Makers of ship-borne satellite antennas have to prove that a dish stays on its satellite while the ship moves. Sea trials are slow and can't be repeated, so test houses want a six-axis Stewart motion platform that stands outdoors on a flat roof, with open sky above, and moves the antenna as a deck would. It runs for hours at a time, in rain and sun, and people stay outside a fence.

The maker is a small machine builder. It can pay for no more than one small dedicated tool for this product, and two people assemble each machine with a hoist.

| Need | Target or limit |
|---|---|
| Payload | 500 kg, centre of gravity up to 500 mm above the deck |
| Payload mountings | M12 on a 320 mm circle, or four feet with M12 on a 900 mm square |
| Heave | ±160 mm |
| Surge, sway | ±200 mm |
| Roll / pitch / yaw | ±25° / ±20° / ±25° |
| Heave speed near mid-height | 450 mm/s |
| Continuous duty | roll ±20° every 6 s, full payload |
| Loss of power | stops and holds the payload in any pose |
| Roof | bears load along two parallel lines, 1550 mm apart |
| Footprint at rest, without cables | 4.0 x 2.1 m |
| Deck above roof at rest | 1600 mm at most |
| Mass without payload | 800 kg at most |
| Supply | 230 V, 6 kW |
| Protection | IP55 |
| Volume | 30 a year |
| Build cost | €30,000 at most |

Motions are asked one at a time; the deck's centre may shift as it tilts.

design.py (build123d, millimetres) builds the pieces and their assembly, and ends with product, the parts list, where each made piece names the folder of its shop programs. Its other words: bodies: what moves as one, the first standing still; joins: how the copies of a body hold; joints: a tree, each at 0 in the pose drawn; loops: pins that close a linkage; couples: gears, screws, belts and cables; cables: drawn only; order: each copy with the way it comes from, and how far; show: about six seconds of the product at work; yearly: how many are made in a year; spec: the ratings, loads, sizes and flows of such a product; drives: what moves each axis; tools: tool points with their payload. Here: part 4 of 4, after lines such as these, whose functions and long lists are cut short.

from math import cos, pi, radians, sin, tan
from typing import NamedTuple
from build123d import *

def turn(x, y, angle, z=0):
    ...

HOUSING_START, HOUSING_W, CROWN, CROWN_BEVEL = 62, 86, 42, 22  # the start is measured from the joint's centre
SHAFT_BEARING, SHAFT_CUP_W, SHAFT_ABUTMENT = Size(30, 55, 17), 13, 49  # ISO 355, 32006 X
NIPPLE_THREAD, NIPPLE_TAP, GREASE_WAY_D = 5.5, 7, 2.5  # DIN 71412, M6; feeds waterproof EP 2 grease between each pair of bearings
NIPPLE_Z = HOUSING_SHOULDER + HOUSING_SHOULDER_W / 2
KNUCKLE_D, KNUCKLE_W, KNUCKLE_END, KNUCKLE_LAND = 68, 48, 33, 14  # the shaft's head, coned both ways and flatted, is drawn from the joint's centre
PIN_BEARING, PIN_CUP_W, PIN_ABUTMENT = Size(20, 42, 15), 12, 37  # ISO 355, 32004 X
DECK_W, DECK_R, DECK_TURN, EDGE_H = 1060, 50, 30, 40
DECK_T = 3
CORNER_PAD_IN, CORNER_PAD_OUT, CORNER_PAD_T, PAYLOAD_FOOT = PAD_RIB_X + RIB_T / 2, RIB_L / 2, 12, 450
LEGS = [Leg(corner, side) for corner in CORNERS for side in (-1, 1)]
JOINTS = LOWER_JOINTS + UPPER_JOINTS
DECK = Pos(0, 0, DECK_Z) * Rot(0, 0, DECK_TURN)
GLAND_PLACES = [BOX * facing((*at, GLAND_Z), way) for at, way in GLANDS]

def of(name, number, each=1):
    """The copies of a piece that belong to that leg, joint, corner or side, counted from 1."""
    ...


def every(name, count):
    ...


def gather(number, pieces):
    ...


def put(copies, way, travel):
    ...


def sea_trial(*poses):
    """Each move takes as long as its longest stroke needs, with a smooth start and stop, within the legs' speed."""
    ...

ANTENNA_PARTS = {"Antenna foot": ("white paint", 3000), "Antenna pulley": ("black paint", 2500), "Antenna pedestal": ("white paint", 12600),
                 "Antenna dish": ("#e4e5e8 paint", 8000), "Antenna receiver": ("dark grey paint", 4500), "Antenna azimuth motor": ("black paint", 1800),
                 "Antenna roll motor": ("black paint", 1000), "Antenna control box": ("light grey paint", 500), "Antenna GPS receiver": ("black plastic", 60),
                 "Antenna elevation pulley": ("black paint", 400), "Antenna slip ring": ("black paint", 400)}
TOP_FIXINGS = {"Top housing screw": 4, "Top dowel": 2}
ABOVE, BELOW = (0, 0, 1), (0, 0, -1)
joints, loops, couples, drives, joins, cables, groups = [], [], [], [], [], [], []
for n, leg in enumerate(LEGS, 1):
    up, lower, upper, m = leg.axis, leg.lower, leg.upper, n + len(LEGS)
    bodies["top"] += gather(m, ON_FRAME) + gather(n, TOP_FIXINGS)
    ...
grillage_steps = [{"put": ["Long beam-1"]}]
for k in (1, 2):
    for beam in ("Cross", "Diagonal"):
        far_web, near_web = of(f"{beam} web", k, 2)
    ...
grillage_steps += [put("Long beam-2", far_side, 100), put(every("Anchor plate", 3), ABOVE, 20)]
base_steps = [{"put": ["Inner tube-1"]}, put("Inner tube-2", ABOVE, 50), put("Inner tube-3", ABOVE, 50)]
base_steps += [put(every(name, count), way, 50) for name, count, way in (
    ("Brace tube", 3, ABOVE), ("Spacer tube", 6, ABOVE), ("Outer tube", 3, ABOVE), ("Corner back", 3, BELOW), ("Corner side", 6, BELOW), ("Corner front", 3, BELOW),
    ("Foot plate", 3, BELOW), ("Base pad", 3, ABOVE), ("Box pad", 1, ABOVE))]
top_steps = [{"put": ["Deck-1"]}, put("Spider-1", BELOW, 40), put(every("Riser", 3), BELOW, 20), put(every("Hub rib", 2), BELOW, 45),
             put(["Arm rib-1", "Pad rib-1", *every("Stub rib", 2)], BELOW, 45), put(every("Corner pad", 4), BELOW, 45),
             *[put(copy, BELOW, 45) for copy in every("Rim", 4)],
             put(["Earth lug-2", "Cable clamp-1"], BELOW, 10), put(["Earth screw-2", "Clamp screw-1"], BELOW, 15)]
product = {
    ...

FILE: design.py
    "order": [
        *grillage_steps, {"group": "base", "steps": base_steps}, put("@base", ABOVE, 30), put(every("Anchor screw", 12), ABOVE, 30),
        put("Junction box-1", ABOVE, 10), put(every("Box screw", 4), ABOVE, 40), put("Switch board-1", ABOVE, 25), put(every("Board screw", 4), ABOVE, 30),
        *[put(copy, Plane(place).z_dir, 12) for copy, place in zip([*every("Lead gland", len(LEGS)), "Outlet gland-1"], GLAND_PLACES)],
        put("Box gasket-1", ABOVE, 10), put("Box lid-1", ABOVE, 10), put(every("Lid screw", 4), ABOVE, 15), put("Earth lug-1", ABOVE, 10), put("Earth screw-1", ABOVE, 15),
        *groups,
        *[step for n in range(1, len(LEGS) + 1) for step in (put(f"@leg {n}", ABOVE, 30), put(of("Housing screw", n, 4), ABOVE, 30), put(of("Dowel", n, 2), ABOVE, 30))],
        # The legs lean on the shop's assembly stand, and the top frame hangs from a hoist by three eye bolts in its payload holes, as it
        # does when a leg is changed. One housing at a time is drawn up by its screws, then dowelled through its foot and tightened.
        {"group": "top frame", "steps": top_steps}, put("@top frame", ABOVE, 60),
        *[{"put": of(name, n, each), "path": [Vector(BELOW) * 125, leg.upper.axis * 1300]}
          for n, leg in enumerate(LEGS, 1) for name, each in TOP_FIXINGS.items()],
        put(gather(1, dict.fromkeys(ANTENNA_PARTS, 1)), ABOVE, 30), put(every("Payload screw", 4), ABOVE, 200),
        put(gather(1, {"Cabinet plug": 6, "Cabinet encoder plug": 6, "Cabinet signal plug": 1, "Antenna signal plug": 1, "Antenna supply plug": 1})
            + of("Earth lug", 2, 2), ABOVE, 30)],
    # A sea trial for the antenna: heave, roll, pitch and yaw, then surge with sway
    "show": sea_trial({"z": 180}, {"roll": 30, "y": 20, "z": -70}, {"roll": -30, "y": -100, "z": 40}, {"pitch": -27, "x": 60, "y": 35, "z": -12},
                      {"yaw": 30, "z": -30}, {"x": 180, "y": -130}, {}),
    # The payload is bolted to the spider, or by four feet to the corner pads; the last load is the low foot's at full roll.
    "spec": {"grams": 620000, "volts": 230, "watts": 6000, "ip": 55,
             "flows": [{"of": "grease", "in": (place * Pos(mouth)).position, "out": (place * Pos(room)).position} for place, mouth, room in (
                 (JOINTS[0].housing, (0, CROWN - NIPPLE_TAP, NIPPLE_Z), (0, SHAFT_ABUTMENT / 2 + 1, NIPPLE_Z)),
                 (JOINTS[0].shaft, (0, 0, NIPPLE_TAP - KNUCKLE_END), (0, 0, -PIN_ABUTMENT / 2 - 1)))],
             "loads": [{"on": "Spider-1", "newtons": 4900, "way": BELOW},
                       *[{"on": "Deck-1", "newtons": newtons, "way": way, "at": (DECK * Pos(-PAYLOAD_FOOT, PAYLOAD_FOOT, DECK_T)).position}
                         for newtons, way in ((1225, BELOW), (1850, turn(0, sin(radians(20)), DECK_TURN, -cos(radians(20)))))]]},
}
